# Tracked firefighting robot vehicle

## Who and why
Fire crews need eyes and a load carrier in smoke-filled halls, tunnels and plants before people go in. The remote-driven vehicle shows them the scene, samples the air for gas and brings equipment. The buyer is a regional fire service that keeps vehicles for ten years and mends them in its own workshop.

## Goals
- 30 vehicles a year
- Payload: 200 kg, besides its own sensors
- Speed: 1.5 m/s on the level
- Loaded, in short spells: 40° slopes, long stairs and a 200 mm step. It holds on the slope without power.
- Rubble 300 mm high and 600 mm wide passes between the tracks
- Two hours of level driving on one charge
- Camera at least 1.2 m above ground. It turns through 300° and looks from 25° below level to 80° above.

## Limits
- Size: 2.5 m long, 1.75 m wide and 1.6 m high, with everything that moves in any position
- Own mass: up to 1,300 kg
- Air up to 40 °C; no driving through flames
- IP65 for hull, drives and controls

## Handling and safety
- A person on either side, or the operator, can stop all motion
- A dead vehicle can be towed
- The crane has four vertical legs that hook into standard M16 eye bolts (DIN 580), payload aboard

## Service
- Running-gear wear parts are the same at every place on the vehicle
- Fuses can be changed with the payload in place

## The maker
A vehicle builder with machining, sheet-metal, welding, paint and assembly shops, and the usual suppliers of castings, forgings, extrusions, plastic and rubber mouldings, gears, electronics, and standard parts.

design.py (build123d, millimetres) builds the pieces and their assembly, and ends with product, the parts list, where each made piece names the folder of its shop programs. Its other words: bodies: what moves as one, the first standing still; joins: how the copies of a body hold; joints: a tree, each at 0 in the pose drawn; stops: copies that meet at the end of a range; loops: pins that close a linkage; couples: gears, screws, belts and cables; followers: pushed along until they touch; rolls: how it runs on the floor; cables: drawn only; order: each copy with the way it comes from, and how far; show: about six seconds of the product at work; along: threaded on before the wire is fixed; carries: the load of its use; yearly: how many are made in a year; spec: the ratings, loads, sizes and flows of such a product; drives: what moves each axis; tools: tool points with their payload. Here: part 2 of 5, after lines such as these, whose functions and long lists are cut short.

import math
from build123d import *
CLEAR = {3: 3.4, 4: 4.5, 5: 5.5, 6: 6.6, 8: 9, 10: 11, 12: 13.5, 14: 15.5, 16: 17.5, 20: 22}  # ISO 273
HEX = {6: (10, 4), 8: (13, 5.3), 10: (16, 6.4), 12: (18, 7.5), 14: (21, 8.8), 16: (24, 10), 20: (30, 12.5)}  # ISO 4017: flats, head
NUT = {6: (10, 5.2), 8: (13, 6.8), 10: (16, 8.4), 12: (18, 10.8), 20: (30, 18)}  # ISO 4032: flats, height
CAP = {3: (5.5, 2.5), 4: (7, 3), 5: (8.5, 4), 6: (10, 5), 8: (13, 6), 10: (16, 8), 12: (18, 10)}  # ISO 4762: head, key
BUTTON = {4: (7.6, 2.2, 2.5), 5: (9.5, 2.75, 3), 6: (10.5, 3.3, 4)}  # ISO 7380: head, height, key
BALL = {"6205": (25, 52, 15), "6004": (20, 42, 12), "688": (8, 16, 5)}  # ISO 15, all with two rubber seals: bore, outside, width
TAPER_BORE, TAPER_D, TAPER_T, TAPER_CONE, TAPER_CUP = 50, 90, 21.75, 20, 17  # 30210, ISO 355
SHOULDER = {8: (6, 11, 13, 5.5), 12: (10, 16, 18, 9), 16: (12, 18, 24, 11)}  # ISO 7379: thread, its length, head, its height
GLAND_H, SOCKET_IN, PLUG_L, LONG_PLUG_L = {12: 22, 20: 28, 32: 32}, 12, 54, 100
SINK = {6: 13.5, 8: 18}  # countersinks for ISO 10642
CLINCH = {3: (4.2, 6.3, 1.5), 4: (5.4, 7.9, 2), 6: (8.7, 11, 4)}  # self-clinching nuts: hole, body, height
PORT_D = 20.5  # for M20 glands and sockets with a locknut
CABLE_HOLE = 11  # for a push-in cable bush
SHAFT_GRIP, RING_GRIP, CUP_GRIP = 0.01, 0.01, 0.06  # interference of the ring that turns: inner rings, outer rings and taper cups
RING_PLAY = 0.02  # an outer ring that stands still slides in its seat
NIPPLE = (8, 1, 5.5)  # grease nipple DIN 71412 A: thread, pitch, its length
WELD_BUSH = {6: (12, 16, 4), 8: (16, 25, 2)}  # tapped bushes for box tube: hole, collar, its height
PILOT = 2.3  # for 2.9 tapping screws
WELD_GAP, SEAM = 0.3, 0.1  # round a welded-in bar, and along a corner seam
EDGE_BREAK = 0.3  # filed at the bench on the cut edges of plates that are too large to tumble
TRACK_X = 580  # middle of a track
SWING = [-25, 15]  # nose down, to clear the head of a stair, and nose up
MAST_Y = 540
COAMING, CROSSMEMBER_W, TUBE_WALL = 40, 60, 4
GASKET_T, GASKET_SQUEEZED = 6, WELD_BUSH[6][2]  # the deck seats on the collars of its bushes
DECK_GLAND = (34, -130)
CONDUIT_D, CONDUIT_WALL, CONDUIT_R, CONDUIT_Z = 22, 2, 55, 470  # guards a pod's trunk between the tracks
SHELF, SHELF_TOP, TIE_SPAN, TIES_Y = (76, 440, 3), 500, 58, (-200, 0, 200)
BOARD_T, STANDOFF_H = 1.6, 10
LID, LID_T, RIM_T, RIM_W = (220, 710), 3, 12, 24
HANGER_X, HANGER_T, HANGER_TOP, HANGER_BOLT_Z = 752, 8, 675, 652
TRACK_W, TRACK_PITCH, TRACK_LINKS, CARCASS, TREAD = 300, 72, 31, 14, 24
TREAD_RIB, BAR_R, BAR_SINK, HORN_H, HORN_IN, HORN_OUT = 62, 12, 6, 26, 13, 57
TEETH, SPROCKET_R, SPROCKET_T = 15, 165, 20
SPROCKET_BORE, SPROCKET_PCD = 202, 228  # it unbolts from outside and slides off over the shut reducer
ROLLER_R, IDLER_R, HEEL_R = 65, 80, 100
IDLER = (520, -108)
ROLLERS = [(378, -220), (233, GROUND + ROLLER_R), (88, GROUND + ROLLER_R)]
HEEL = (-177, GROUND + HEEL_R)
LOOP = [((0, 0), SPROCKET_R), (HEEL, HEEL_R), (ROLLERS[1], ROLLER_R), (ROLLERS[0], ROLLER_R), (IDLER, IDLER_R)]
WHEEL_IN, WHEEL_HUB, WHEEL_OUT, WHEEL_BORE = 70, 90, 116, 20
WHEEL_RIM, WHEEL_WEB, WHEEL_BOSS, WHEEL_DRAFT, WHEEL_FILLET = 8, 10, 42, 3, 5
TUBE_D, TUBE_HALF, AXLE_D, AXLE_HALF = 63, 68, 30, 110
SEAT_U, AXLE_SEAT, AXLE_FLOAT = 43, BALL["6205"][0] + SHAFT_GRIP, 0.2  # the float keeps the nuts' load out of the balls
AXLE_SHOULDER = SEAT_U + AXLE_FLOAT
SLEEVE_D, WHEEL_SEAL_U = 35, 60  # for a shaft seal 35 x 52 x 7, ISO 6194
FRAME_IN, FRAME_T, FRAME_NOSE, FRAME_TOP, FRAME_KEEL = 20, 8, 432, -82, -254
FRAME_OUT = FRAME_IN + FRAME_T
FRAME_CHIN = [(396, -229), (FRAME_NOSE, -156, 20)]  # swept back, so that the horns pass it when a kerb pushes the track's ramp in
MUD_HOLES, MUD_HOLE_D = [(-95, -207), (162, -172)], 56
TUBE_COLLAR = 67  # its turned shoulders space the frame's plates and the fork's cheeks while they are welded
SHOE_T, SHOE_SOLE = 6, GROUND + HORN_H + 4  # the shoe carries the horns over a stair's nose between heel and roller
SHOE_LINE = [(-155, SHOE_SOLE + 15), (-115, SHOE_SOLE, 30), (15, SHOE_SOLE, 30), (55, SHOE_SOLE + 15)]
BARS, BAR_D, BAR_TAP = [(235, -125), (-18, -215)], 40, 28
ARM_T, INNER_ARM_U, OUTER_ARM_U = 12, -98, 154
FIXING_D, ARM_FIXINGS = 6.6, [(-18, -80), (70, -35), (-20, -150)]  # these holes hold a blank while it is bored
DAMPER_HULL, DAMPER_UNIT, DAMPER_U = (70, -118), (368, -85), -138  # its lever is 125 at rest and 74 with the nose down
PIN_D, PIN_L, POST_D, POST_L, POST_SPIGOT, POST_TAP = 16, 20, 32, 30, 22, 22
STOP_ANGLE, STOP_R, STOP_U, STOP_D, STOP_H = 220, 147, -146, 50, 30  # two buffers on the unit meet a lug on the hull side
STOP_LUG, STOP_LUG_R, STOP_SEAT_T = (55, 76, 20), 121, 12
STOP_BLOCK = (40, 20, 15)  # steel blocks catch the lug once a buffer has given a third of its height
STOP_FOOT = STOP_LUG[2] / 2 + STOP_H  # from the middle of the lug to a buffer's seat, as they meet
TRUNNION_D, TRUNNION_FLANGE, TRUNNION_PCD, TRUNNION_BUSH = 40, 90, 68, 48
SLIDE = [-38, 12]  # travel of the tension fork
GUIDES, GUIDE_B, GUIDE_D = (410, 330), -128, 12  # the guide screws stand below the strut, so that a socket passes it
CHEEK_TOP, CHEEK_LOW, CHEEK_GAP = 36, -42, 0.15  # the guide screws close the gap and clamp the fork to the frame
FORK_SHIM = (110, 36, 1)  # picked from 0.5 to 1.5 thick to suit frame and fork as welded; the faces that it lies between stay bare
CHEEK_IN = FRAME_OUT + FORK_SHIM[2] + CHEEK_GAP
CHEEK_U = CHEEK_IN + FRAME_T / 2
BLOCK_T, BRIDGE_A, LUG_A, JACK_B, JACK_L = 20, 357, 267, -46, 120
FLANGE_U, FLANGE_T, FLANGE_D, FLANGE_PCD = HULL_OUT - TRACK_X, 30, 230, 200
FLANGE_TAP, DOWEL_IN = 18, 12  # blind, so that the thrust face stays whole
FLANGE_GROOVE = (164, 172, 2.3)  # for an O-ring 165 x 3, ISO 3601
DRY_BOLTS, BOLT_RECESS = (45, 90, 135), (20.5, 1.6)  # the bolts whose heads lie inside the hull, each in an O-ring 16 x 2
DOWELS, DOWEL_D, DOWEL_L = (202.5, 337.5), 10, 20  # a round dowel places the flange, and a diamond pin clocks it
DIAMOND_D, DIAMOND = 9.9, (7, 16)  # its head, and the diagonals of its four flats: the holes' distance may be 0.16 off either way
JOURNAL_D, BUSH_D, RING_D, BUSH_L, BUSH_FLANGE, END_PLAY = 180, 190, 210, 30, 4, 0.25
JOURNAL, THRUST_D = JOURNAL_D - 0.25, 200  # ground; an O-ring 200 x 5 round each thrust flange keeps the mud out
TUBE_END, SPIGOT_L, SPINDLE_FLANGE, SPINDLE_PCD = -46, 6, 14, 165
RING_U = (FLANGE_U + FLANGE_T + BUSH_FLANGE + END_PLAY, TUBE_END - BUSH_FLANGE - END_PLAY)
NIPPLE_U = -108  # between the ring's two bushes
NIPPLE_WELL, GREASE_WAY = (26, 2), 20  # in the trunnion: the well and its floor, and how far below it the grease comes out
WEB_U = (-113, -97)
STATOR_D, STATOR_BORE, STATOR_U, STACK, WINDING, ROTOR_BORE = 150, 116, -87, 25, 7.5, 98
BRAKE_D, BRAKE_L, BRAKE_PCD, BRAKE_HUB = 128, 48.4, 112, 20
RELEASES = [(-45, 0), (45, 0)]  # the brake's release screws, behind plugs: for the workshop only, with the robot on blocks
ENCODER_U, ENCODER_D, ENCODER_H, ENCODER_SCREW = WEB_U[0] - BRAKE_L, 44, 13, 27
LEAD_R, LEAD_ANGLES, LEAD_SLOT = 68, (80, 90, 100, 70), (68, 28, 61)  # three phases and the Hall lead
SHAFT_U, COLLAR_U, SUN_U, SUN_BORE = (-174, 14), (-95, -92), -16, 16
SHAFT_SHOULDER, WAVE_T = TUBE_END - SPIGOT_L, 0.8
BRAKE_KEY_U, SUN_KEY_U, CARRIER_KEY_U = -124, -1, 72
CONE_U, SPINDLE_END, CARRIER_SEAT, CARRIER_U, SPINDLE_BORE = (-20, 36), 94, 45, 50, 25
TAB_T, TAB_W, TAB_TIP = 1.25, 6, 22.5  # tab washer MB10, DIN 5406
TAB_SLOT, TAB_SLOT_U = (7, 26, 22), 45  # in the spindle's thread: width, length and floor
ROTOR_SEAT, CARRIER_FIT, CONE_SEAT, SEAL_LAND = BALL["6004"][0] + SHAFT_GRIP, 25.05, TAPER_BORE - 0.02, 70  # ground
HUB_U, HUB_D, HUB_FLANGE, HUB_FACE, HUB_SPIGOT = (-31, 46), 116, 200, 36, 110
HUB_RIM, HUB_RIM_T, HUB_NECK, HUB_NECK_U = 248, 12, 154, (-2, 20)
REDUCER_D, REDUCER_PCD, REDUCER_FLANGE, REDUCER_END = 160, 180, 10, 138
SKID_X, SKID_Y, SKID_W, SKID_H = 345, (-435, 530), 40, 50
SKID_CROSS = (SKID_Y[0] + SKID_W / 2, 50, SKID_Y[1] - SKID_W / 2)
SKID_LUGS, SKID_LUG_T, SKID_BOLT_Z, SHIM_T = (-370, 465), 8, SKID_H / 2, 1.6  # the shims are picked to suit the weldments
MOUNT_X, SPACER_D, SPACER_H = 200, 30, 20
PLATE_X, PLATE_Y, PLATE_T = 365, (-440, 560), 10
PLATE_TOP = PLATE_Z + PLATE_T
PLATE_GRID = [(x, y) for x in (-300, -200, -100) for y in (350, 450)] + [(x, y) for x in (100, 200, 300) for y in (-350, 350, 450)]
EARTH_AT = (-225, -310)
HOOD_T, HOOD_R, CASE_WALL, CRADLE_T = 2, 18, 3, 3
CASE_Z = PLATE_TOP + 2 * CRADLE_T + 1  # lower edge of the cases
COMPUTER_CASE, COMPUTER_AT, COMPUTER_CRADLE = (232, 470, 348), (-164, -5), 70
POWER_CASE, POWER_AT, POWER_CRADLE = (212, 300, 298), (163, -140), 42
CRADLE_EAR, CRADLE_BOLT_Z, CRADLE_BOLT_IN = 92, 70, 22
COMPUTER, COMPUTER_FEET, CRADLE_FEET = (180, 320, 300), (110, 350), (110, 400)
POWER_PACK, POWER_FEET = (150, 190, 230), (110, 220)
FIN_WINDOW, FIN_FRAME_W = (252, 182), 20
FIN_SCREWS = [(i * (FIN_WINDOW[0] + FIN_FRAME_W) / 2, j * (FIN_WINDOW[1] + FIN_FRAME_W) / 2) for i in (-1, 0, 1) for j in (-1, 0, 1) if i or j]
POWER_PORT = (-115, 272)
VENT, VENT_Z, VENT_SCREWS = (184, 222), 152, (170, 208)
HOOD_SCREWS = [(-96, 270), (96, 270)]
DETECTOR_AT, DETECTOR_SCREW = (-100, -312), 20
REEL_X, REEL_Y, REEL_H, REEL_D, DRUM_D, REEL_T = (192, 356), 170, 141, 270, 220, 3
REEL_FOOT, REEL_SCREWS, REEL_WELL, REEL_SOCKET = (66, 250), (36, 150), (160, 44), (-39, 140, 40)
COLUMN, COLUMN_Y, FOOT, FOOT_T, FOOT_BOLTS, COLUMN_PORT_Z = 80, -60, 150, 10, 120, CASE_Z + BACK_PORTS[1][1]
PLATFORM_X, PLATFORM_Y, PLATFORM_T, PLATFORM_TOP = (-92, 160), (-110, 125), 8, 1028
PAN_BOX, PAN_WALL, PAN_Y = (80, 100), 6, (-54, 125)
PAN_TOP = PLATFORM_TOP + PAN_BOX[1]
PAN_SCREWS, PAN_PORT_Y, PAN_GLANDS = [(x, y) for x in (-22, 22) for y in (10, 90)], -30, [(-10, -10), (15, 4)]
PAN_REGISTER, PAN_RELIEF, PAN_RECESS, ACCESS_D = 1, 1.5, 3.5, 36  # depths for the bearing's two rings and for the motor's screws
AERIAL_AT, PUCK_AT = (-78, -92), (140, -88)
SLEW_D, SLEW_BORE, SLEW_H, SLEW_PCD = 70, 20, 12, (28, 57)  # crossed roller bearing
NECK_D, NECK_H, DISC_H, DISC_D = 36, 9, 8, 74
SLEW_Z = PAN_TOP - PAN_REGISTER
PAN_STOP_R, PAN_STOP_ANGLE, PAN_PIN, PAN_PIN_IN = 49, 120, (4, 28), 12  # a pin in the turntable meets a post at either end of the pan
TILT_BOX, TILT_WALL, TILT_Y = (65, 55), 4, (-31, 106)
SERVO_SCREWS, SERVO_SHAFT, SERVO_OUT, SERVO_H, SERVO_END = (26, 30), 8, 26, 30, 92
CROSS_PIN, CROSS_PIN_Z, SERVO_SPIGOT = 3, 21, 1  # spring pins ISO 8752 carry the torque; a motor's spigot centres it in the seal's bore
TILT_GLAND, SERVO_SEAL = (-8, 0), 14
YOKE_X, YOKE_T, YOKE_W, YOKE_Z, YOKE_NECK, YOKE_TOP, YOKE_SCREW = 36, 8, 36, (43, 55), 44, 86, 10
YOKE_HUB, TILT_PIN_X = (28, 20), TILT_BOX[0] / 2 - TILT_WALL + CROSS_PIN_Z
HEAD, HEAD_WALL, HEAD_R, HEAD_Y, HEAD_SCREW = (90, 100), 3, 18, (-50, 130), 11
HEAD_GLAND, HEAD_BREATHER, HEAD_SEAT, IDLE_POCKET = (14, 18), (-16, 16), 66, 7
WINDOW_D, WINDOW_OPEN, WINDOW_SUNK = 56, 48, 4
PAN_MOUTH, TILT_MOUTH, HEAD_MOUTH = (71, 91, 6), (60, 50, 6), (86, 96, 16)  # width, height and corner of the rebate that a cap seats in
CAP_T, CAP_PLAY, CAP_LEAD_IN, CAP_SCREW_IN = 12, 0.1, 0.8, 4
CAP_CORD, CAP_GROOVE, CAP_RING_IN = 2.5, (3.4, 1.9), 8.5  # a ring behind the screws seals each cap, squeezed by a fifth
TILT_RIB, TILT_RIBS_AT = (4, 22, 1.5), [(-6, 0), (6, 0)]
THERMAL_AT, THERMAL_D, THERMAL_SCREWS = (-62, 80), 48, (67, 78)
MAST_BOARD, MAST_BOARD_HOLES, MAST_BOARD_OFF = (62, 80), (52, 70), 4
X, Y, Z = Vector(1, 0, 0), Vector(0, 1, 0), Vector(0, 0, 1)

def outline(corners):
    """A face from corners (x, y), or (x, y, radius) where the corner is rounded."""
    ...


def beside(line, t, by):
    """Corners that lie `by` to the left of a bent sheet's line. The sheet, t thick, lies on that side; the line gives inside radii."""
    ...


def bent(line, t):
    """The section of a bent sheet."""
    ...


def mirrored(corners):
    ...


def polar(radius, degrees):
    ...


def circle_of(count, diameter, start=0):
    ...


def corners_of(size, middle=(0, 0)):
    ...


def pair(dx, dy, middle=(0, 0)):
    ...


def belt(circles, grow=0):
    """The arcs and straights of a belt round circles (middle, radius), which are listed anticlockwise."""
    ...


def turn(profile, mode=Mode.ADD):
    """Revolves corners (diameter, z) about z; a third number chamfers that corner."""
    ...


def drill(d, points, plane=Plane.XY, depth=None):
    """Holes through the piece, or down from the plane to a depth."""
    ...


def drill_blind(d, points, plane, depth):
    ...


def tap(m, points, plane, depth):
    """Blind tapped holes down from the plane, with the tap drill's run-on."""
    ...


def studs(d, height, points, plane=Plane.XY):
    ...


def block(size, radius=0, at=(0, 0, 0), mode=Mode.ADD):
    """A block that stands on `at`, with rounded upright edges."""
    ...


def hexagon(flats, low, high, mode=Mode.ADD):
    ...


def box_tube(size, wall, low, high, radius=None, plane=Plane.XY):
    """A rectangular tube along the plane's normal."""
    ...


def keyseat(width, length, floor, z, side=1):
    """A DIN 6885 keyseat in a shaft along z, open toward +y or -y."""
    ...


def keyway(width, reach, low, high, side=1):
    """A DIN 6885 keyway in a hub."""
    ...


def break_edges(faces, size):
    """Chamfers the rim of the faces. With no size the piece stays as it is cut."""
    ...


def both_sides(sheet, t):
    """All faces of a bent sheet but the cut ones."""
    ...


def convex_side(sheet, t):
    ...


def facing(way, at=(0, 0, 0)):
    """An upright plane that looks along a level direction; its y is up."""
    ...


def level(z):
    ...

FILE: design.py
def make_trunnion():
    pin, tip = TRUNNION_D - 0.18, OUTER_ARM_U - 2 - (HANGER_X + HANGER_T - TRACK_X)
    with BuildPart() as trunnion:
        turn([(0, tip), (pin, tip, 1.5), (pin, 0), (TRUNNION_FLANGE, 0, 0.5), (TRUNNION_FLANGE, 6, 1), (44, 6), (44, 13, 3), (0, 13)])
        drill(CLEAR[8], circle_of(6, TRUNNION_PCD, 30))
        drill(NIPPLE_WELL[0], [(0, 0)], level(13), 13 - NIPPLE_WELL[1])
        drill(NIPPLE[0], [(0, 0)], level(NIPPLE_WELL[1]), NIPPLE[0])
        drill_blind(NIPPLE[0] - NIPPLE[1], [(0, 0)], level(NIPPLE_WELL[1]), GREASE_WAY + 3)
        drill(4, [(0, 0)], facing(Y, (0, TRUNNION_D / 2, NIPPLE_WELL[1] - GREASE_WAY)), TRUNNION_D / 2)
    return trunnion.part


# ---------------------------------------------------------------- track unit


def make_frame_plate():
    edge = [(HEEL[0] - 50, FRAME_KEEL, 45), *beside(SHOE_LINE, SHOE_T, SHOE_T + SEAM), (ROLLERS[1][0], FRAME_KEEL), *FRAME_CHIN,
            (FRAME_NOSE, FRAME_TOP, 8), (100, FRAME_TOP), (-80, HEEL[1] + 62), (HEEL[0] - 50, HEEL[1] + 48, 45)]
    with BuildPart() as plate:
        with BuildSketch():
            add(outline(edge))
            Circle(SPROCKET_R + 10, mode=Mode.SUBTRACT)
        extrude(amount=FRAME_T / 2, both=True)
        drill(TUBE_D + WELD_GAP, [*ROLLERS, HEEL])
        drill(BAR_D + WELD_GAP, BARS)
        drill(CLEAR[GUIDE_D], [(a, GUIDE_B) for a in GUIDES])
        drill(MUD_HOLE_D, MUD_HOLES)
    return plate.part


def make_slide_shoe():
    with BuildPart() as shoe:
        extrude(bent(SHOE_LINE, SHOE_T), HORN_OUT, both=True)
    return shoe.part


def make_cross_bar():
    with BuildPart() as bar:
        studs(BAR_D, OUTER_ARM_U - INNER_ARM_U, [(0, 0)], level(INNER_ARM_U))
        tap(16, [(0, 0)], level(OUTER_ARM_U), BAR_TAP)
    return bar.part


def collared_tube(shoulder):
    ring = BALL["6205"][1]
    half = [(ring - 6, SEAT_U), (ring + RING_PLAY, SEAT_U), (ring + RING_PLAY, TUBE_HALF, 0.6), (TUBE_D, TUBE_HALF, 1),
            (TUBE_D, shoulder), (TUBE_COLLAR, shoulder)]
    with BuildPart() as tube:
        turn(half + [(d, -z, *c) for d, z, *c in half[::-1]])
    return tube.part


def make_bearing_tube():
    return collared_tube(FRAME_IN)


def make_idler_tube():
    return collared_tube(CHEEK_IN)


def make_inner_arm(edge=EDGE_BREAK):
    ear = Vector(STOP_R + 15, -STOP_FOOT - STOP_SEAT_T / 2).rotate(Axis.Z, STOP_ANGLE - SWING[1])  # backs the upper stop seat
    with BuildPart() as arm:
        with BuildSketch():
            add(Face(Wire(belt([((0, 0), RING_D / 2 + 20), ((ear.X, ear.Y), 12), (BARS[1], 34), (BARS[0], 40)]))))
            add(Face(Wire(belt([(BARS[0], 38), ((GUIDES[1], GUIDE_B), 30), (DAMPER_UNIT, 24)]))))
            with Locations(ROLLERS[2]):
                Circle(ROLLER_R + 8, mode=Mode.SUBTRACT)
            with Locations(HEEL):
                Circle(HEEL_R + 8, mode=Mode.SUBTRACT)
        extrude(amount=ARM_T / 2, both=True)
        break_edges(arm.faces().filter_by(Axis.Z), edge)
        drill(RING_D + WELD_GAP, [(0, 0)])
        drill(BAR_D + WELD_GAP, BARS)
        drill(POST_SPIGOT + WELD_GAP, [DAMPER_UNIT])
        drill(30, [(GUIDES[1], GUIDE_B)])  # lets a socket reach a guide screw
    return arm.part


def make_outer_arm(edge=EDGE_BREAK):
    with BuildPart() as arm:
        with BuildSketch():
            add(Face(Wire(belt([((0, 0), 48), (BARS[1], 30), (BARS[0], 30)]))))
            add(outline([(22, -48, 14), (14, -172, 14), (160, -120, 14)]), mode=Mode.SUBTRACT)
        extrude(amount=ARM_T / 2, both=True)
        break_edges(arm.faces().filter_by(Axis.Z), edge)
        drill(TRUNNION_BUSH, [(0, 0)])
        drill(CLEAR[16], BARS)
        drill(FIXING_D, ARM_FIXINGS)
    return arm.part


def make_pivot_ring():
    low, high = RING_U
    land = (low + BUSH_L + 1, high - BUSH_L - 1)
    with BuildPart() as ring:
        turn([(BUSH_D, low, 1), (RING_D, low, 0.5), (RING_D, high, 0.5), (BUSH_D, high, 1),
              (BUSH_D, land[1]), (BUSH_D - 4, land[1]), (BUSH_D - 4, land[0]), (BUSH_D, land[0])])
        drill(NIPPLE[0], [(0, 0)], facing(X, (RING_D / 2, 0, NIPPLE_U)), RING_D / 2)
    return ring.part


def make_stop_seat():
    """It stands on the inner arm and the pivot ring, and reaches over the pivot tube's flange."""
    root, rim, tip, notch = math.sqrt((RING_D / 2) ** 2 - STOP_FOOT ** 2), STOP_R + STOP_D / 2, STOP_U - STOP_D / 2, RING_U[0] + 6
    with BuildPart() as seat:
        edge = [(root, INNER_ARM_U), (root, notch), (root + 16, notch, 3), (root + 16, tip, 8), (rim, tip, 20), (rim, INNER_ARM_U)]
        extrude(outline(edge), STOP_SEAT_T / 2, both=True)
        drill(10, [(STOP_R, STOP_U)])
    return seat.part


def make_stop_block():
    with BuildPart() as stop:
        block(STOP_BLOCK, 2)
    return stop.part


def flanged_bush(bore, seat, length, flange, flange_t, tight):
    with BuildPart() as bush:
        turn([(bore, -length, 0.6), (seat + tight, -length, 0.8), (seat + tight, 0), (flange, 0), (flange, flange_t, 0.5), (bore, flange_t, 0.8)])
    return bush.part


def make_pivot_bush():
    return flanged_bush(JOURNAL_D, BUSH_D, BUSH_L, THRUST_D, BUSH_FLANGE, 0.09)


def make_trunnion_bush():
    return flanged_bush(TRUNNION_D, TRUNNION_BUSH, ARM_T, 62, 3, 0.08)


def make_fork_cheek():
    slot = (GUIDES[1] - SLIDE[1] - IDLER[0], GUIDES[0] - SLIDE[0] - IDLER[0])
    tail, ear, high = slot[0] - 18, BRIDGE_A + BLOCK_T + SEAM - IDLER[0], JACK_B - IDLER[1]  # the ear backs the bridge
    with BuildPart() as cheek:
        with BuildSketch():
            add(outline([(0, CHEEK_LOW), (0, CHEEK_TOP), (ear + 50, CHEEK_TOP), (ear + 10, high), (ear, high), (ear, CHEEK_TOP),
                         (tail, CHEEK_TOP, 8), (tail, CHEEK_LOW, 8)]))
            Circle(TUBE_D / 2 + 13)
            with Locations((sum(slot) / 2, GUIDE_B - IDLER[1])):
                SlotOverall(slot[1] - slot[0] + GUIDE_D, GUIDE_D + 0.5, mode=Mode.SUBTRACT)
        extrude(amount=FRAME_T / 2, both=True)
        drill(TUBE_D + WELD_GAP, [(0, 0)])
    return cheek.part


def make_fork_bridge():
    """Its tongue spaces the tails of the cheeks."""
    half, seat = CHEEK_U + FRAME_T, IDLER[1] + CHEEK_TOP - JACK_B
    with BuildPart() as bridge:
        extrude(outline(mirrored([(CHEEK_IN, seat - 6), (CHEEK_IN, seat), (half, seat), (half, 0, 10), (20, 20, 10)])), BLOCK_T)
    return bridge.part


def make_fork_shim():
    with BuildPart() as shim:
        block(FORK_SHIM, 6)
        drill(CLEAR[GUIDE_D], pair((GUIDES[0] - GUIDES[1]) / 2, 0))
    return shim.part


def make_tension_lug():
    with BuildPart() as lug:
        extrude(outline(mirrored([(FRAME_IN, -100), (FRAME_IN, FRAME_TOP - JACK_B), (FRAME_OUT, FRAME_TOP - JACK_B), (FRAME_OUT, 28, 14)])), BLOCK_T)
        drill(20, [(0, 0)])
    return lug.part


def make_axle():
    pilot, step = WHEEL_BORE - 0.05, WHEEL_IN - 1  # the step stands back, so that the nut clamps wheel, sleeve and inner ring
    half = [(AXLE_D, AXLE_SHOULDER), (AXLE_SEAT, AXLE_SHOULDER), (AXLE_SEAT, step, 0.5), (pilot, step), (pilot, WHEEL_HUB - 4, 1),
            (13, WHEEL_HUB - 4), (13, WHEEL_HUB), (16, WHEEL_HUB), (16, AXLE_HALF, 1.5), (0, AXLE_HALF)]
    with BuildPart() as axle:
        turn(half + [(d, -z, *c) for d, z, *c in half[::-1]])
    return axle.part


def make_seal_sleeve():
    bore, low = AXLE_SEAT + 0.04, AXLE_SHOULDER + BALL["6205"][2]
    with BuildPart() as sleeve:
        turn([(bore, low, 0.5), (SLEEVE_D, low, 1.2), (SLEEVE_D, WHEEL_IN, 0.5), (bore, WHEEL_IN, 0.5)])
    return sleeve.part


def dish(radius, top):
    """The hollow of a wheel, which stays as cast."""
    floor, slope = WHEEL_IN + WHEEL_WEB, math.tan(math.radians(WHEEL_DRAFT))
    boss, rim = WHEEL_BOSS / 2, radius - WHEEL_RIM - (WHEEL_OUT - floor) * slope
    section = [(boss, floor, WHEEL_FILLET), (rim, floor, WHEEL_FILLET), (rim + (top - floor) * slope, top), (boss - (top - floor) * slope, top)]
    revolve(Plane.XZ * outline(section), Axis.Z, mode=Mode.SUBTRACT)
    drill(WHEEL_BOSS, [(0, 0)], level(top), WHEEL_OUT - WHEEL_HUB)


def wheel(radius):
    with BuildPart() as disc:
        turn([(WHEEL_BORE, WHEEL_IN), (2 * radius, WHEEL_IN, 4), (2 * radius, WHEEL_OUT, 1.5), (WHEEL_BORE, WHEEL_OUT)])
        dish(radius, WHEEL_OUT)
    return disc.part


def make_load_roller():
    return wheel(ROLLER_R)


def make_idler_wheel():
    return wheel(IDLER_R)


def make_heel_wheel():
    return wheel(HEEL_R)


# ---------------------------------------------------------------- track drive


def make_pivot_tube():
    step, room, foot = FLANGE_U + FLANGE_T, STATOR_D - 5, Plane((0, 0, FLANGE_U), -X, -Z)
    (_, ring, width), (small, large, deep) = BALL["6004"], FLANGE_GROOVE
    seat, dowels = ring + RING_PLAY, [polar(FLANGE_PCD / 2, a) for a in DOWELS]
    with BuildPart() as tube:
        turn([(STATOR_D, FLANGE_U, 1), (FLANGE_D, FLANGE_U, 1), (FLANGE_D, step, 1), (JOURNAL, step), (JOURNAL, TUBE_END, 1),
              (STATOR_D, TUBE_END, 1), (STATOR_D, STATOR_U), (room, STATOR_U), (room, WEB_U[1]), (seat, WEB_U[1], 0.5),
              (seat, WEB_U[1] - width), (ring - 6, WEB_U[1] - width), (ring - 6, WEB_U[0]), (STATOR_D, WEB_U[0])])
        turn([(small, FLANGE_U), (large, FLANGE_U), (large, FLANGE_U + deep), (small, FLANGE_U + deep)], Mode.SUBTRACT)
        tap(14, circle_of(8, FLANGE_PCD), foot, FLANGE_TAP)
        drill(BOLT_RECESS[0], [polar(FLANGE_PCD / 2, a) for a in DRY_BOLTS], level(FLANGE_U + BOLT_RECESS[1]), BOLT_RECESS[1])
        drill(DOWEL_D, dowels, foot, DOWEL_IN + 2)
        drill_blind(DOWEL_D - 0.2, dowels, foot, DOWEL_IN + 3)
        drill(6, circle_of(3, BRAKE_PCD, -90))
        drill(8, [polar(LEAD_R, a) for a in LEAD_ANGLES])
        tap(8, circle_of(8, SPINDLE_PCD), level(TUBE_END), 19)
    return tube.part


def make_spindle():
    _, ring, width = BALL["6004"]
    seat, spigot, low, face = ring + RING_PLAY, STATOR_D - 0.1, SHAFT_SHOULDER, TUBE_END + SPINDLE_FLANGE
    floor = low + width + WAVE_T  # this bearing floats against a wave spring
    with BuildPart() as spindle:
        turn([(seat, low, 0.5), (spigot, low, 0.6), (spigot, low + 1.8), (146.8, low + 1.8), (146.8, low + 4.45), (spigot, low + 4.45),  # O-ring 146 x 2
              (spigot, TUBE_END), (RING_D, TUBE_END, 0.5), (RING_D, face, 1), (SEAL_LAND, face), (SEAL_LAND, CONE_U[0], 1.5), (CONE_SEAT, CONE_U[0]),
              (CONE_SEAT, CONE_U[1] - 3), (47.6, CONE_U[1] - 3), (47.6, CONE_U[1]), (TAPER_BORE, CONE_U[1]), (TAPER_BORE, CARRIER_U, 1),  # M50 x 1.5
              (CARRIER_SEAT - 0.03, CARRIER_U), (CARRIER_SEAT - 0.03, SPINDLE_END, 1), (SPINDLE_BORE, SPINDLE_END),
              (SPINDLE_BORE, low + width + 8), (35, low + width + 8), (35, floor, 0.5), (seat, floor)])
        drill(CLEAR[8], circle_of(8, SPINDLE_PCD))
        for side in (-1, 1):
            keyseat(14, 40, CARRIER_SEAT / 2 - 5.5, CARRIER_KEY_U, side)
        keyseat(*TAB_SLOT, TAB_SLOT_U)
    return spindle.part


def cone_spacer(stock):
    bore, low, high = TAPER_BORE + 0.2, CONE_U[0] + TAPER_CONE, CONE_U[1] - TAPER_CONE + stock
    with BuildPart() as spacer:
        turn([(bore, low, 0.5), (58, low, 0.5), (58, high, 0.5 + stock), (bore, high, 0.5 + stock)])
    return spacer.part


def make_cone_spacer():
    """It is ground to leave the hub 0.05 of end play once the nut is tight."""
    return cone_spacer(0)


def make_rotor_shaft():
    d, brake_end = ROTOR_SEAT, WEB_U[0] - BRAKE_HUB - 3
    with BuildPart() as shaft:
        turn([(0, SHAFT_U[0]), (12, SHAFT_U[0], 0.5), (12, brake_end), (d, brake_end, 0.6), (d, WEB_U[1]), (25, WEB_U[1]), (25, COLLAR_U[0]),
              (30, COLLAR_U[0]), (30, COLLAR_U[1]), (CARRIER_FIT, COLLAR_U[1]), (CARRIER_FIT, SHAFT_SHOULDER, 0.6), (d, SHAFT_SHOULDER),
              (d, SUN_U, 1), (SUN_BORE - 0.03, SUN_U), (SUN_BORE - 0.03, SHAFT_U[1], 0.6), (0, SHAFT_U[1])])
        keyseat(6, 16, BALL["6004"][0] / 2 - 3.5, BRAKE_KEY_U)
        keyseat(5, 20, SUN_BORE / 2 - 3, SUN_KEY_U)
    return shaft.part


def make_rotor_carrier():
    seat, low, high = ROTOR_BORE - 0.04, COLLAR_U[1], STATOR_U + STACK + 2
    with BuildPart() as carrier:
        turn([(25, low, 0.6), (104, low, 0.5), (104, STATOR_U - 2), (seat, STATOR_U - 2), (seat, high, 0.6), (25, high, 0.6)])
        drill(20, circle_of(6, 64))
    return carrier.part


def make_sprocket_hub():
    pilot, spigot, groove, face = SPROCKET_BORE - 0.1, HUB_SPIGOT - 0.05, HUB_FACE + 3, -SPROCKET_T / 2
    seat, cups, (low, high) = TAPER_D - CUP_GRIP, (CONE_U[0] + TAPER_T, CONE_U[1] - TAPER_T), HUB_NECK_U
    with BuildPart() as hub:
        turn([(seat, HUB_U[0], 1), (HUB_D, HUB_U[0], 1), (HUB_D, face - HUB_RIM_T), (HUB_RIM, face - HUB_RIM_T, 1), (HUB_RIM, face, 1), (pilot, face),
              (pilot, low), (HUB_NECK, low), (HUB_NECK, high), (HUB_FLANGE, high), (HUB_FLANGE, HUB_FACE, 1),
              (spigot, HUB_FACE), (spigot, groove), (105.2, groove), (105.2, groove + 4), (spigot, groove + 4), (spigot, HUB_U[1], 1),  # O-ring 105 x 3
              (seat, HUB_U[1], 1), (seat, cups[1]), (80, cups[1]), (80, cups[0]), (seat, cups[0])])
        drill(10, circle_of(6, SPROCKET_PCD, 30))
        drill(8, circle_of(8, REDUCER_PCD), level(HUB_FACE), HUB_FACE - high)
    return hub.part


def make_sprocket():
    with BuildPart() as sprocket:
        with BuildSketch():
            Circle(SPROCKET_R)
            with PolarLocations(SPROCKET_R - BAR_SINK, TEETH, 90):
                add(Face(Wire(belt([((0, 0), BAR_R + 0.5), ((30, 0), BAR_R + 12)]))), mode=Mode.SUBTRACT)
        extrude(amount=SPROCKET_T / 2, both=True)
        drill(SPROCKET_BORE, [(0, 0)])
        drill(CLEAR[10], circle_of(6, SPROCKET_PCD, 30))
        drill(FIXING_D, circle_of(6, SPROCKET_PCD))
    return sprocket.part


# ---------------------------------------------------------------- payload skid and cases


def make_skid_rail():
    with BuildPart() as rail:
        box_tube((SKID_W, SKID_H), TUBE_WALL, SKID_Y[0] + SKID_W, SKID_Y[1] - SKID_W)
        drill(WELD_BUSH[8][0], [(0, y) for y in SKID_LUGS], Plane.YZ.offset(SKID_W / 2), TUBE_WALL)
    return rail.part


def skid_cross(half):
    with BuildPart() as tube:
        box_tube((SKID_W, SKID_H), TUBE_WALL, -half, half)
        drill(WELD_BUSH[8][0], pair(0, MOUNT_X), facing(Y, (0, SKID_H / 2, 0)), TUBE_WALL)
    return tube.part


def make_skid_end():
    return skid_cross(SKID_X)


def make_skid_middle():
    return skid_cross(SKID_X - SKID_W)


def make_skid_spacer():
    with BuildPart() as spacer:
        studs(SPACER_D, SPACER_H, [(0, 0)])
        drill(CLEAR[8], [(0, 0)])
    return spacer.part


def skid_mounts():
    return [p for y in SKID_CROSS for p in pair(MOUNT_X, 0, (0, y))]


def reel_bolts():
    return corners_of(REEL_SCREWS, (REEL_X[0] + REEL_SOCKET[0], REEL_Y))


def make_payload_plate(edge=EDGE_BREAK):
    with BuildPart() as plate:
        block((2 * PLATE_X, PLATE_Y[1] - PLATE_Y[0], PLATE_T), 8, (0, sum(PLATE_Y) / 2, 0))
        drill(10, PLATE_GRID)
        break_edges(plate.faces().filter_by(Axis.Z), edge)
        with Locations(level(PLATE_T)), Locations(*skid_mounts()):
            CounterSinkHole(CLEAR[8] / 2, SINK[8] / 2, counter_sink_angle=90)
        drill(8, [EARTH_AT] + corners_of(POWER_FEET, POWER_AT) + corners_of((FOOT_BOLTS, FOOT_BOLTS), (0, MAST_Y + COLUMN_Y)))
        drill(6, reel_bolts() + corners_of(CRADLE_FEET, COMPUTER_AT))
        drill(CLEAR[5], pair(DETECTOR_SCREW, 0, DETECTOR_AT))
        drill(40, [DECK_GLAND])
    return plate.part


def cradle(case, height, feet, m, edge):
    """A folded tray: a band in front and behind, and a taller cheek at each side."""
    x, y, relief = case[0] / 2 + CRADLE_T, case[1] / 2 + CRADLE_T + 0.5, 2 * CRADLE_T + 1
    with BuildPart() as tray:
        extrude(Plane.YZ * bent(mirrored([(-y, height), (-y, 0, CRADLE_T + 1)]), CRADLE_T), x - relief - 2, both=True)
        extrude(Plane.XZ * bent(mirrored([(-x, CRADLE_EAR), (-x, 0, CRADLE_T + 1)]), CRADLE_T), y - relief - 2, both=True)
        break_edges(both_sides(tray.part, CRADLE_T), edge)
        drill(CLEAR[m], corners_of(feet))
        drill(CLEAR[6], case_bolts(case), facing(X, (0, 0, CASE_Z - PLATE_TOP)))
    return tray.part


def make_computer_cradle(edge=EDGE_BREAK):
    return cradle(COMPUTER_CASE, COMPUTER_CRADLE, CRADLE_FEET, 6, edge)


def make_power_cradle(edge=EDGE_BREAK):
    return cradle(POWER_CASE, POWER_CRADLE, POWER_FEET, 8, edge)


def case_bolts(case):
    return pair(case[1] / 2 - CRADLE_BOLT_IN, 0, (0, CRADLE_BOLT_Z))


def hood_line(case, low=0):
    return mirrored([(case[1] / 2, low), (case[1] / 2, case[2], HOOD_R)])


def hood(case, left, right):
    extrude(Plane.YZ.offset(left) * bent(hood_line(case), HOOD_T), right - left)

def case_wall(case, ports=()):
    with BuildPart() as wall:
        extrude(outline(beside(hood_line(case), HOOD_T, HOOD_T + SEAM)), CASE_WALL)
        drill(CLINCH[6][0], case_bolts(case))
        if ports:
            drill(PORT_D, ports)
    return wall.part


def make_power_hood(edge=EDGE_BREAK):
    w, d, _ = POWER_CASE
    front = facing(-Y, (0, -d / 2, VENT_Z))
    with BuildPart() as shell:
        hood(POWER_CASE, -w / 2, w / 2)
        break_edges(convex_side(shell.part, HOOD_T), edge)
        with BuildSketch(front):
            RectangleRounded(VENT[0] - 26, VENT[1] - 26, 6)
        extrude(amount=-HOOD_T, mode=Mode.SUBTRACT)
        drill(PILOT, corners_of(VENT_SCREWS), front, HOOD_T)
        drill(PILOT, HOOD_SCREWS, facing(-Y, (0, -d / 2, 0)), HOOD_T)
    return shell.part


def fin_surround(t, hole):
    with BuildPart() as frame:
        block((FIN_WINDOW[0] + 2 * FIN_FRAME_W, FIN_WINDOW[1] + 2 * FIN_FRAME_W, t), 10)
        block((*FIN_WINDOW, t), 4, mode=Mode.SUBTRACT)
        drill(hole, FIN_SCREWS)
    return frame.part


def make_fin_frame():
    """It draws the case's lid down on the computer's bosses, and so squeezes the gasket between them."""
    return fin_surround(LID_T, CLEAR[4])


def make_fin_gasket():
    return fin_surround(GASKET_T, 9)


def make_power_wall():
    return case_wall(POWER_CASE)


def make_power_plug_wall():
    return case_wall(POWER_CASE, [POWER_PORT])


def make_vent_panel():
    with BuildPart() as panel:
        with BuildSketch():
            RectangleRounded(*VENT, 6)
            with GridLocations(13, 13, 12, 15):
                Circle(3, mode=Mode.SUBTRACT)
        extrude(amount=HOOD_T)
        drill(3.2, corners_of(VENT_SCREWS))
    return panel.part


# ---------------------------------------------------------------- mast and pan-tilt head


def make_mast_foot():
    with BuildPart() as foot:
        block((FOOT, FOOT, FOOT_T), 10)
        drill(CLEAR[8], corners_of((FOOT_BOLTS, FOOT_BOLTS)))
    return foot.part


def make_mast_column():
    with BuildPart() as column:
        box_tube((COLUMN, COLUMN), TUBE_WALL, 0, PLATFORM_TOP - PLATFORM_T - PLATE_TOP - FOOT_T)
        drill(20, [(0, COLUMN_PORT_Z - PLATE_TOP - FOOT_T)], Plane.XZ.offset(COLUMN / 2), TUBE_WALL)
        drill(CLEAR[4], [(0, 9)], facing(Y, Y * COLUMN / 2), TUBE_WALL)  # drain
    return column.part


def make_mast_platform():
    with BuildPart() as platform:
        block((PLATFORM_X[1] - PLATFORM_X[0], PLATFORM_Y[1] - PLATFORM_Y[0], PLATFORM_T), 10, (sum(PLATFORM_X) / 2, sum(PLATFORM_Y) / 2, 0))
        drill(CLEAR[5], PAN_SCREWS)
        drill(CABLE_HOLE + 0.5, [(0, PAN_PORT_Y)])
        drill(12, [AERIAL_AT, PUCK_AT])
    return platform.part


def mouth_shape(mouth, grow=0):
    w, h, r = mouth[0] / 2 + grow, mouth[1] / 2 + grow, mouth[2] + grow
    return outline(mirrored([(w, -h, r), (w, h, r)]))


def cap_screws(mouth, ends):
    return [p for y in (ends[0] + CAP_SCREW_IN, ends[1] - CAP_SCREW_IN) for p in pair(0, mouth[1] // 4, (y, 0))]


def housing(size, wall, ends, mouth, radius=None):
    """A tube along y, with a rebate and four screw holes for each of its two caps."""
    box_tube(size, wall, *ends, radius, facing(Y))
    for end in (facing(-Y, Y * ends[0]), facing(Y, Y * ends[1])):
        extrude(end * mouth_shape(mouth), -CAP_T, mode=Mode.SUBTRACT)
        extrude(end * -mouth_shape(mouth, CAP_LEAD_IN), CAP_LEAD_IN, taper=45, mode=Mode.SUBTRACT)
    drill(3.2, cap_screws(mouth, ends), Plane.YZ)


def make_pan_housing():
    top, bottom = level(PAN_BOX[1] / 2), level(PAN_WALL - PAN_BOX[1] / 2)
    with BuildPart() as box:
        housing(PAN_BOX, PAN_WALL, PAN_Y, PAN_MOUTH, PAN_WALL + 2)
        drill(SLEW_D + RING_PLAY, [(0, 0)], top, PAN_REGISTER)
        drill(46, [(0, 0)], top, PAN_RELIEF)
        drill(8, corners_of(SERVO_SCREWS), top, PAN_RECESS)
        drill(SERVO_SEAL, [(0, 0)], top, PAN_WALL)
        drill(CLEAR[4], corners_of(SERVO_SCREWS), top, PAN_WALL)
        drill(3, circle_of(6, SLEW_PCD[1], 30), top, PAN_WALL)
        drill(6, [polar(PAN_STOP_R, PAN_STOP_ANGLE)], top, PAN_WALL)
        drill(5, PAN_SCREWS, bottom, PAN_WALL)
        drill(CABLE_HOLE, [(0, PAN_PORT_Y)], bottom, PAN_WALL)
        drill(12, PAN_GLANDS, Plane.YZ.offset(PAN_BOX[0] / 2), PAN_WALL)
    return box.part


def make_turntable():
    top = NECK_H + DISC_H
    with BuildPart() as table:
        turn([(SERVO_SHAFT, -6, 0.5), (SLEW_BORE - 0.03, -6, 0.5), (SLEW_BORE - 0.03, 0), (NECK_D, 0), (NECK_D, NECK_H),
              (DISC_D, NECK_H, 1), (DISC_D, top, 1), (SERVO_SHAFT, top)])
        drill(CLEAR[3], circle_of(6, SLEW_PCD[0]))
        drill(CROSS_PIN, [(0, PAN_TOP - PAN_WALL + CROSS_PIN_Z - SLEW_Z - SLEW_H)], facing(Y))
        rim = facing(-X.rotate(Axis.Z, PAN_STOP_ANGLE)).offset(DISC_D / 2)
        drill(PAN_PIN[0], [(0, NECK_H + DISC_H / 2)], rim, PAN_PIN_IN)
    return table.part


def make_tilt_housing():
    right = Plane.YZ.offset(TILT_BOX[0] / 2)
    with BuildPart() as box:
        housing(TILT_BOX, TILT_WALL, TILT_Y, TILT_MOUTH)
        drill(SERVO_SEAL, [(0, 0)], right, TILT_WALL)
        drill(CLEAR[4], corners_of(SERVO_SCREWS[::-1]), right, TILT_WALL)
        drill(6, [(0, 0)], facing(-X, (-TILT_BOX[0] / 2, 0, 0)), TILT_WALL)
        drill(CLEAR[3], circle_of(6, SLEW_PCD[0]), Plane.XY, TILT_BOX[1])
        drill(ACCESS_D, [(0, 0)], level(TILT_BOX[1] / 2), TILT_WALL)  # lets the key reach the turntable's screws
    return box.part


def end_cap(mouth):
    """A plug that seats on the shoulder in a housing's end; z points out of the housing."""
    (width, deep), edge = CAP_GROOVE, mouth_shape(mouth, -CAP_PLAY)
    extrude(edge, -CAP_T)
    groove = Face(mouth_shape(mouth).outer_wire(), [mouth_shape(mouth, -CAP_PLAY - deep).outer_wire()])
    extrude(level(-CAP_RING_IN) * groove, width / 2, both=True, mode=Mode.SUBTRACT)
    for way in (X, -X):
        drill_blind(PILOT, pair(mouth[1] // 4, 0, (0, -CAP_SCREW_IN)), facing(way, way * (mouth[0] / 2 - CAP_PLAY)), 12)


def make_pan_cap():
    with BuildPart() as cap:
        end_cap(PAN_MOUTH)
    return cap.part


def make_pan_board_cap():
    with BuildPart() as cap:
        end_cap(PAN_MOUTH)
        studs(7, MAST_BOARD_OFF, corners_of(MAST_BOARD_HOLES), level(-CAP_T - MAST_BOARD_OFF))
        drill(PILOT, corners_of(MAST_BOARD_HOLES), level(-2.5), CAP_T + MAST_BOARD_OFF)
    return cap.part


def make_mast_board():
    with BuildPart() as board:
        block((*MAST_BOARD, BOARD_T))
        drill(3.2, corners_of(MAST_BOARD_HOLES))
    return board.part


def make_tilt_cap():
    with BuildPart() as cap:
        end_cap(TILT_MOUTH)
        for at in TILT_RIBS_AT:
            block(TILT_RIB, 1.5, (*at, 0))
    return cap.part


def make_tilt_lead_cap():
    with BuildPart() as cap:
        end_cap(TILT_MOUTH)
        drill(12, [TILT_GLAND])
    return cap.part


def yoke_arm():
    half = YOKE_W / 2
    extrude(outline(mirrored([(half, -half, half - 1), (half, YOKE_Z[1], 3)])), YOKE_T)
    drill(CLEAR[4], pair(YOKE_SCREW, 0, (0, sum(YOKE_Z) / 2)))


def make_yoke_drive_arm():
    with BuildPart() as arm:
        yoke_arm()
        studs(YOKE_HUB[0], YOKE_HUB[1], [(0, 0)])
        drill(SERVO_SHAFT, [(0, 0)])
        drill(CROSS_PIN, [(0, TILT_PIN_X - YOKE_X)], facing(X))
    return arm.part


def make_yoke_idle_arm():
    with BuildPart() as arm:
        yoke_arm()
        drill(13, [(0, 0)])
        drill(BALL["688"][1] - RING_GRIP, [(0, 0)], level(YOKE_T), IDLE_POCKET)
    return arm.part


def make_yoke_bridge():
    neck = YOKE_NECK / 2
    with BuildPart() as bridge:
        extrude(outline(mirrored([(YOKE_X, YOKE_Z[0]), (YOKE_X, YOKE_Z[1]), (neck, YOKE_Z[1], 6.5), (neck, YOKE_TOP)])), YOKE_W / 2, both=True)
        for way in (X, -X):
            tap(4, pair(0, YOKE_SCREW), facing(way, way * YOKE_X + Y * sum(YOKE_Z) / 2), 10)
        drill(CLEAR[5], pair(0, HEAD_SCREW), Plane.XZ)
        drill(10, pair(0, HEAD_SCREW), Plane.XZ, HEAD_SEAT)
        drill(CLEAR[4], [(z, 0) for z in THERMAL_SCREWS], Plane.YZ)
    return bridge.part


def make_head_housing():
    with BuildPart() as box:
        housing(HEAD, HEAD_WALL, HEAD_Y, HEAD_MOUTH, HEAD_R)
        drill(CLEAR[5], pair(0, HEAD_SCREW), Plane.XY, HEAD[1])
    return box.part


def make_head_back():
    with BuildPart() as cap:
        end_cap(HEAD_MOUTH)
        drill(20, [HEAD_GLAND])
        drill(12, [HEAD_BREATHER])
    return cap.part


def make_head_bezel():
    with BuildPart() as cap:
        end_cap(HEAD_MOUTH)
        drill(WINDOW_OPEN, [(0, 0)])
        drill(WINDOW_D + 0.5, [(0, 0)], Plane.XY, WINDOW_SUNK)
    return cap.part


# ---------------------------------------------------------------- standard parts


def shank(m, length):
    return [(0, -length), (m, -length, min(0.6, 0.12 * m)), (m, 0)]


def make_cap_screw(m, length):
    head, key = CAP[m]
    with BuildPart() as screw:
        turn([*shank(m, length), (head, 0), (head, m, m / 10), (0, m)])
        hexagon(key, 0.45 * m, m, Mode.SUBTRACT)
    return screw.part


def make_hex_bolt(m, length):
    with BuildPart() as bolt:
        turn([*shank(m, length), (0, 0)])
        hexagon(HEX[m][0], 0, HEX[m][1])
    return bolt.part


def make_flange_bolt(m, length):
    with BuildPart() as bolt:
        turn([*shank(m, length), (26, 0), (26, 1.8), (HEX[m][0], 4), (0, 4)])
        hexagon(HEX[m][0], 0, 11.5)
    return bolt.part


def make_button_screw(m, length):
    head, high, key = BUTTON[m]
    with BuildPart() as screw:
        turn([*shank(m, length), (head, 0), (head, 0.2 * high), (0.8 * head, 0.65 * high), (0.42 * head, high), (0, high)])
        hexagon(key, 0.4 * high, high, Mode.SUBTRACT)
    return screw.part


def make_countersunk_screw(m, length):
    with BuildPart() as screw:
        turn([*shank(m, length)[:2], (m, -0.62 * m), (2.24 * m, 0), (0, 0)])
        hexagon(m / 2 + 1, -0.4 * m, 0, Mode.SUBTRACT)
    return screw.part


def make_tapping_screw(length):
    with BuildPart() as screw:
        turn([(0, -length), (0.6, -length), (2.9, 2.3 - length), (2.9, 0), (5.5, 0), (5.5, 2.4, 1), (0, 2.4)])
        for size in ((3, 0.7, 1.3), (0.7, 3, 1.3)):
            block(size, at=(0, 0, 1.1), mode=Mode.SUBTRACT)
    return screw.part


def make_shoulder_screw(d, length):
    m, thread_l, head, high = SHOULDER[d]
    with BuildPart() as screw:
        turn([*shank(m, thread_l), (d - 0.04, 0), (d - 0.04, length), (head, length), (head, length + high, 0.8), (0, length + high)])
        hexagon(d / 2, length + high / 2, length + high, Mode.SUBTRACT)
    return screw.part


def hex_nut(m, flats, high):
    with BuildPart() as nut:
        turn([(m, 0), (1.16 * flats, 0, 0.06 * flats), (1.16 * flats, high, 0.06 * flats), (m, high)])
        hexagon(flats, 0, high, Mode.INTERSECT)
    return nut.part


def make_nut(m):
    return hex_nut(m, *NUT[m])


def make_panel_nut(m):
    return hex_nut(m, m + 5, 5)


def make_wheel_nut():
    with BuildPart() as nut:
        add(hex_nut(16, 24, 16))
        turn([(16, 0), (34.5, 0), (34.5, 2.4), (23, 4.5), (16, 4.5)])
    return nut.part


def make_bearing_nut():
    with BuildPart() as nut:
        turn([(TAPER_BORE, 0), (70, 0, 4), (70, 11), (TAPER_BORE, 11)])
        with PolarLocations(35, 4):
            Box(5, 6, 30, mode=Mode.SUBTRACT)
    return nut.part


def make_tab_washer():
    """One tooth is bent into a slot of the nut; the others are drawn flat"""
    with BuildPart() as washer:
        with BuildSketch():
            Circle(61 / 2)
            with PolarLocations(33, 12, 90 + 360 / 13, 360 * 12 / 13):
                Rectangle(8, TAB_W - 0.4)
            Circle(TAPER_BORE / 2 + 0.1, mode=Mode.SUBTRACT)
        extrude(amount=TAB_T)
        block((TAB_W, 4, TAB_T), at=(0, TAB_TIP + 2, 0))
        extrude(Plane.YZ * bent([(30, 0), (32.6 + TAB_T, 0, 0.6), (32.6 + TAB_T, 6)], TAB_T), TAB_W / 2 - 0.2, both=True)
    return washer.part


def make_clinch_nut(m):
    hole, body, high = CLINCH[m]
    with BuildPart() as nut:
        turn([(m, -0.9), (hole, -0.9), (hole, 0), (body, 0), (body, high), (m, high)])
    return nut.part


def make_cable_bush(hole):
    d, bore, collar = hole + 0.08, hole - 2, hole + 3
    with BuildPart() as bush:
        turn([(bore, -14), (d, -14, 0.5), (d, 0), (collar, 0), (collar, 1.5), (bore, 1.5, 1)])
    return bush.part


def make_washer(bore, outside, t):
    with BuildPart() as washer:
        turn([(bore, 0), (outside, 0), (outside, t), (bore, t)])
    return washer.part


def make_grease_nipple():
    with BuildPart() as nipple:
        turn([*shank(NIPPLE[0], NIPPLE[2]), (6, 3), (4.9, 4.4), (4.9, 5.8), (6.5, 6.8), (6.5, 7.9), (3.2, 10.5), (2, 10.5), (2, 10), (0, 10)])
        extrude(outline(circle_of(6, 9 / math.cos(math.pi / 6), 30)), 3)
        with Locations((0, 0, 9.6)):
            Sphere(0.9)
        drill(2.5, [(0, 0)], level(3), NIPPLE[2] + 3)
    return nipple.part


def make_cable_tie(cable):
    """Closed round the shelf's free edge and one layer of cables."""
    high = SHELF[2] + cable
    with BuildPart() as tie:
        with BuildSketch(Plane.XZ), Locations((TIE_SPAN / 2, cable - high / 2)):
            RectangleRounded(TIE_SPAN + 2.6, high + 2.6, 1.3)
            Rectangle(TIE_SPAN, high, mode=Mode.SUBTRACT)
        extrude(amount=2.4, both=True)
        block((8, 7.9, 5.6), 1, (TIE_SPAN - 4, 0, cable))
    return tie.part


def make_dowel(d, length):
    with BuildPart() as dowel:
        turn([(0, 0), (d, 0, d / 10), (d, length, d / 10), (0, length)])
    return dowel.part


def make_diamond_pin():
    """Retaining compound holds its shank, so that it can neither turn nor creep out through the hull side."""
    head, shank, (x, y) = DOWEL_L - DOWEL_IN, DOWEL_D - 0.02, DIAMOND
    with BuildPart() as pin:
        turn([(0, 0), (DIAMOND_D, 0, 1), (DIAMOND_D, head), (shank, head), (shank, DOWEL_L, 1), (0, DOWEL_L)])
        with BuildSketch():
            Circle(DOWEL_D / 2)
            add(outline([(x / 2, 0), (0, y / 2), (-x / 2, 0), (0, -y / 2)]), mode=Mode.SUBTRACT)
        extrude(amount=head, mode=Mode.SUBTRACT)
    return pin.part


def make_key(width, high, length):
    with BuildPart() as key:
        with BuildSketch():
            SlotOverall(length, width)
        extrude(amount=high)
    return key.part


def make_weld_stud():
    with BuildPart() as weld_stud:
        turn([(0, -2), (16, -2), (16, 0), (8, 0), (8, 25, 0.6), (0, 25)])
    return weld_stud.part


def make_spring_pin():
    with BuildPart() as pin:
        turn([(1.8, -12), (CROSS_PIN, -12, 0.3), (CROSS_PIN, 12, 0.3), (1.8, 12)])
        block((CROSS_PIN, 0.3, 24), at=(CROSS_PIN / 2, 0, -12), mode=Mode.SUBTRACT)
    return pin.part


def make_standoff():
    with BuildPart() as standoff:
        turn([*shank(3, 6), (0, 0)])
        hexagon(5.5, 0, STANDOFF_H)
        drill(3, [(0, 0)], level(STANDOFF_H), 7)
    return standoff.part


def make_eye_bolt():
    with BuildPart() as eye:
        turn([*shank(16, 27), (35, 0), (35, 6), (24, 12), (0, 12)])
        with Locations(Plane.XZ * Pos(0, 32)):
            Torus(24.5, 7)
    return eye.part


def make_drain_plug():
    with BuildPart() as plug:
        turn([*shank(16, 12), (21, 0), (21, 3, 0.5), (0, 3)])
        hexagon(8, -4, 3, Mode.SUBTRACT)
    return plug.part


def make_o_ring(bore, cord):
    with BuildPart() as ring:
        Torus((bore + cord) / 2, cord / 2)
    return ring.part


def make_cap_ring(mouth):
    """Drawn round, as it lies in a cap's groove."""
    grow = CAP_CORD / 2 - CAP_PLAY - CAP_GROOVE[1]
    with BuildPart() as ring:
        with BuildSketch(facing(Y, (mouth[0] / 2 + grow, 0, -CAP_RING_IN))):
            Circle(CAP_CORD / 2)
        sweep(path=level(-CAP_RING_IN) * mouth_shape(mouth, grow).outer_wire())
    return ring.part


def make_shaft_seal(bore, outside, width):
    k = (outside - bore) / 15
    with BuildPart() as seal:
        turn([(bore + 2 * k, 0), (outside, 0, k / 2), (outside, width, k / 2), (outside - 4 * k, width), (outside - 4 * k, 2 * k),
              (bore + 6 * k, 2 * k), (bore + 5 * k, width - k), (bore + k, width - k), (bore - 0.4 * k, width - 2.5 * k)])
    return seal.part


def race(size, play=0):
    """Where the two rings part."""
    bore, outside, width = BALL[size]
    land, rib = (bore + share * (outside - bore) + play for share in (0.32, 0.25))
    side = 0.4 * width + play / 10
    return [(land, 0), (land, side), (rib, side), (rib, width - side), (land, width - side), (land, width)]


def make_inner_ring(size):
    bore, _, width = BALL[size]
    with BuildPart() as ring:
        turn([(bore, 0), *race(size), (bore, width)])
    return ring.part


def make_outer_ring(size):
    _, outside, width = BALL[size]
    with BuildPart() as ring:
        turn([(outside, 0, 0.3), (outside, width, 0.3), *race(size, 0.5)[::-1]])
    return ring.part


def make_taper_cup():
    with BuildPart() as cup:
        turn([(73.5, 0), (TAPER_D, 0, 1.2), (TAPER_D, TAPER_CUP), (83.2, TAPER_CUP)])
    return cup.part


def make_taper_cone():
    front = TAPER_T - TAPER_CONE
    with BuildPart() as cone:
        turn([(TAPER_BORE, front, 0.5), (60, front), (60, 4), (75.7, 4), (83.1, TAPER_CUP), (70, TAPER_CUP + 2), (70, TAPER_T), (TAPER_BORE, TAPER_T, 1.2)])
    return cone.part


def make_slew_outer_ring():
    with BuildPart() as ring:
        turn([(42.1, 0), (SLEW_D, 0, 0.6), (SLEW_D, SLEW_H, 0.6), (42.1, SLEW_H)])
        drill(CLEAR[3], circle_of(6, SLEW_PCD[1], 30))
        drill(6.5, circle_of(6, SLEW_PCD[1], 30), level(SLEW_H), 3.3)
    return ring.part


def make_slew_inner_ring():
    with BuildPart() as ring:
        turn([(SLEW_BORE, 0, 0.6), (42, 0), (42, SLEW_H), (SLEW_BORE, SLEW_H, 0.6)])
        drill(3, circle_of(6, SLEW_PCD[0]))
    return ring.part


def make_post(m, d, high, stud_l, hole_l):
    """A rubber buffer or an insulator: a stud below and a tapped hole above."""
    with BuildPart() as post:
        turn([*shank(m, stud_l), (d, 0, 0.5), (d, high, 0.5), (m, high), (m, high - hole_l), (0, high - hole_l)])
    return post.part


def make_swing_stop():
    with BuildPart() as stop:
        turn([*shank(10, STOP_SEAT_T), (STOP_D, 0), (STOP_D, STOP_H, 2), (0, STOP_H)])
    return stop.part


def make_gland(m):
    bore, high = {12: 6.5, 20: 13.5, 32: CONDUIT_D + 0.2}[m], GLAND_H[m]
    with BuildPart() as gland:
        turn([*shank(m, 8)[:2], (m, 5.5), (m + 4.8, 5.5), (m + 4.8, high - 5.5), (m, high), (0, high)])
        hexagon(1.25 * m, 0, 3.5)
        drill(bore, [(0, 0)])
    return gland.part


# ---------------------------------------------------------------- bought units of the running gear


def tread_block(corners, high, side=1):
    extrude(outline([(x, side * y) for x, y in corners[::side]]), CARCASS / 2 + high, taper=10)


def track_link(full):
    """The rubber and the steel core of one pitch: x along the track, z outward from the cords. The full shoulder changes sides."""
    half, inside = TRACK_W / 2, -CARCASS / 2
    with BuildPart() as link:
        tread_block([(-19, -TREAD_RIB), (19, -TREAD_RIB), (19, TREAD_RIB), (-19, TREAD_RIB)], TREAD)
        for side in (-1, 1):
            tread_block([(-27, TREAD_RIB - 13), (27, TREAD_RIB - 13), (27, TREAD_RIB + 9), (-27, TREAD_RIB + 9)], TREAD - 5, side)
            tread_block([(-22, TREAD_RIB - 4), (20, TREAD_RIB - 4), (32, half - 0.5), (-14, half - 0.5)], TREAD if side == full else TREAD - 7, side)
            horn = outline(mirrored([(17, 0), (8, inside - HORN_H)]))
            extrude(Plane.XZ.offset(side * (HORN_IN + HORN_OUT) / 2) * horn, (HORN_OUT - HORN_IN) / 2, both=True)
        with Locations(Plane.XZ * Pos(0, inside - BAR_SINK)):
            Cylinder(BAR_R, 2 * HORN_IN)
    return link.part


def make_track():
    cords = Wire(belt(LOOP, CARCASS / 2))
    first = cords.param_at_point((0, SPROCKET_R + CARCASS / 2, 0))
    stations = [(first + k / TRACK_LINKS) % 1 for k in range(TRACK_LINKS)]
    links = [track_link(side) for side in (-1, 1)]
    with BuildPart() as track:
        extrude(Face(Wire(belt(LOOP, CARCASS)), [Wire(belt(LOOP))]), TRACK_W / 2, both=True)
        add([Plane(cords @ f, cords % f, (cords % f).cross(Z)) * links[k % 2] for k, f in enumerate(stations)])
        extrude(Face(Wire(belt(LOOP, CARCASS + TREAD))), TRACK_W, both=True, mode=Mode.INTERSECT)
    return track.part


def make_stator():
    with BuildPart() as stator:
        turn([(STATOR_BORE, 0), (119, 0), (119, -WINDING, 2), (144, -WINDING, 2), (144, 0), (STATOR_D - 0.05, 0), (STATOR_D - 0.05, STACK),
              (144, STACK), (144, STACK + WINDING, 2), (119, STACK + WINDING, 2), (119, STACK), (STATOR_BORE, STACK)])
    return stator.part


def make_rotor():
    with BuildPart() as rotor:
        turn([(ROTOR_BORE, -2, 0.5), (STATOR_BORE - 1.2, -2), (STATOR_BORE - 1.2, STACK + 2), (ROTOR_BORE, STACK + 2, 0.5)])
    return rotor.part


def make_brake():
    with BuildPart() as brake:
        turn([(35, 0), (BRAKE_D, 0), (BRAKE_D, 6), (121, 6), (121, 14), (BRAKE_D, 14), (BRAKE_D, BRAKE_L, 1), (14, BRAKE_L), (14, BRAKE_HUB + 5),
              (35, BRAKE_HUB + 5), (35, 14.1), (99, 14.1), (99, 5.9), (35, 5.9)])
        drill(CLEAR[6], circle_of(3, BRAKE_PCD, -90))
        drill(3, pair(ENCODER_SCREW, 0), level(BRAKE_L), 8)
        studs(CAP[6][0], 8, RELEASES, level(BRAKE_L))  # screwed in, they draw the armature off the disc; drawn in one with the brake
        with BuildSketch(level(BRAKE_L + 8)), Locations(*RELEASES):
            RegularPolygon(CAP[6][1] / 2, 6, major_radius=False)
        extrude(amount=-4, mode=Mode.SUBTRACT)
    return brake.part


def make_brake_disc():
    bore = BALL["6004"][0]
    with BuildPart() as disc:
        turn([(bore + 0.03, 1), (34, 1), (34, 6), (97, 6), (97, 14), (34, 14), (34, BRAKE_HUB + 1), (bore + 0.03, BRAKE_HUB + 1)])
        keyway(6, bore / 2 + 2.8, 0, BRAKE_L)
    return disc.part


def make_encoder():
    with BuildPart() as encoder:
        block((2 * ENCODER_SCREW + 9, 10, 2), 4)
        turn([(0, 0), (ENCODER_D, 0), (ENCODER_D, ENCODER_H, 1), (0, ENCODER_H)])
        drill(18.2, [(0, 0)])
        drill(CLEAR[3], pair(ENCODER_SCREW, 0))
    return encoder.part


def make_encoder_hub():
    with BuildPart() as hub:
        turn([(12.03, 1, 0.5), (18, 1), (18, ENCODER_H - 1), (12.03, ENCODER_H - 1)])  # with room for retaining compound
    return hub.part
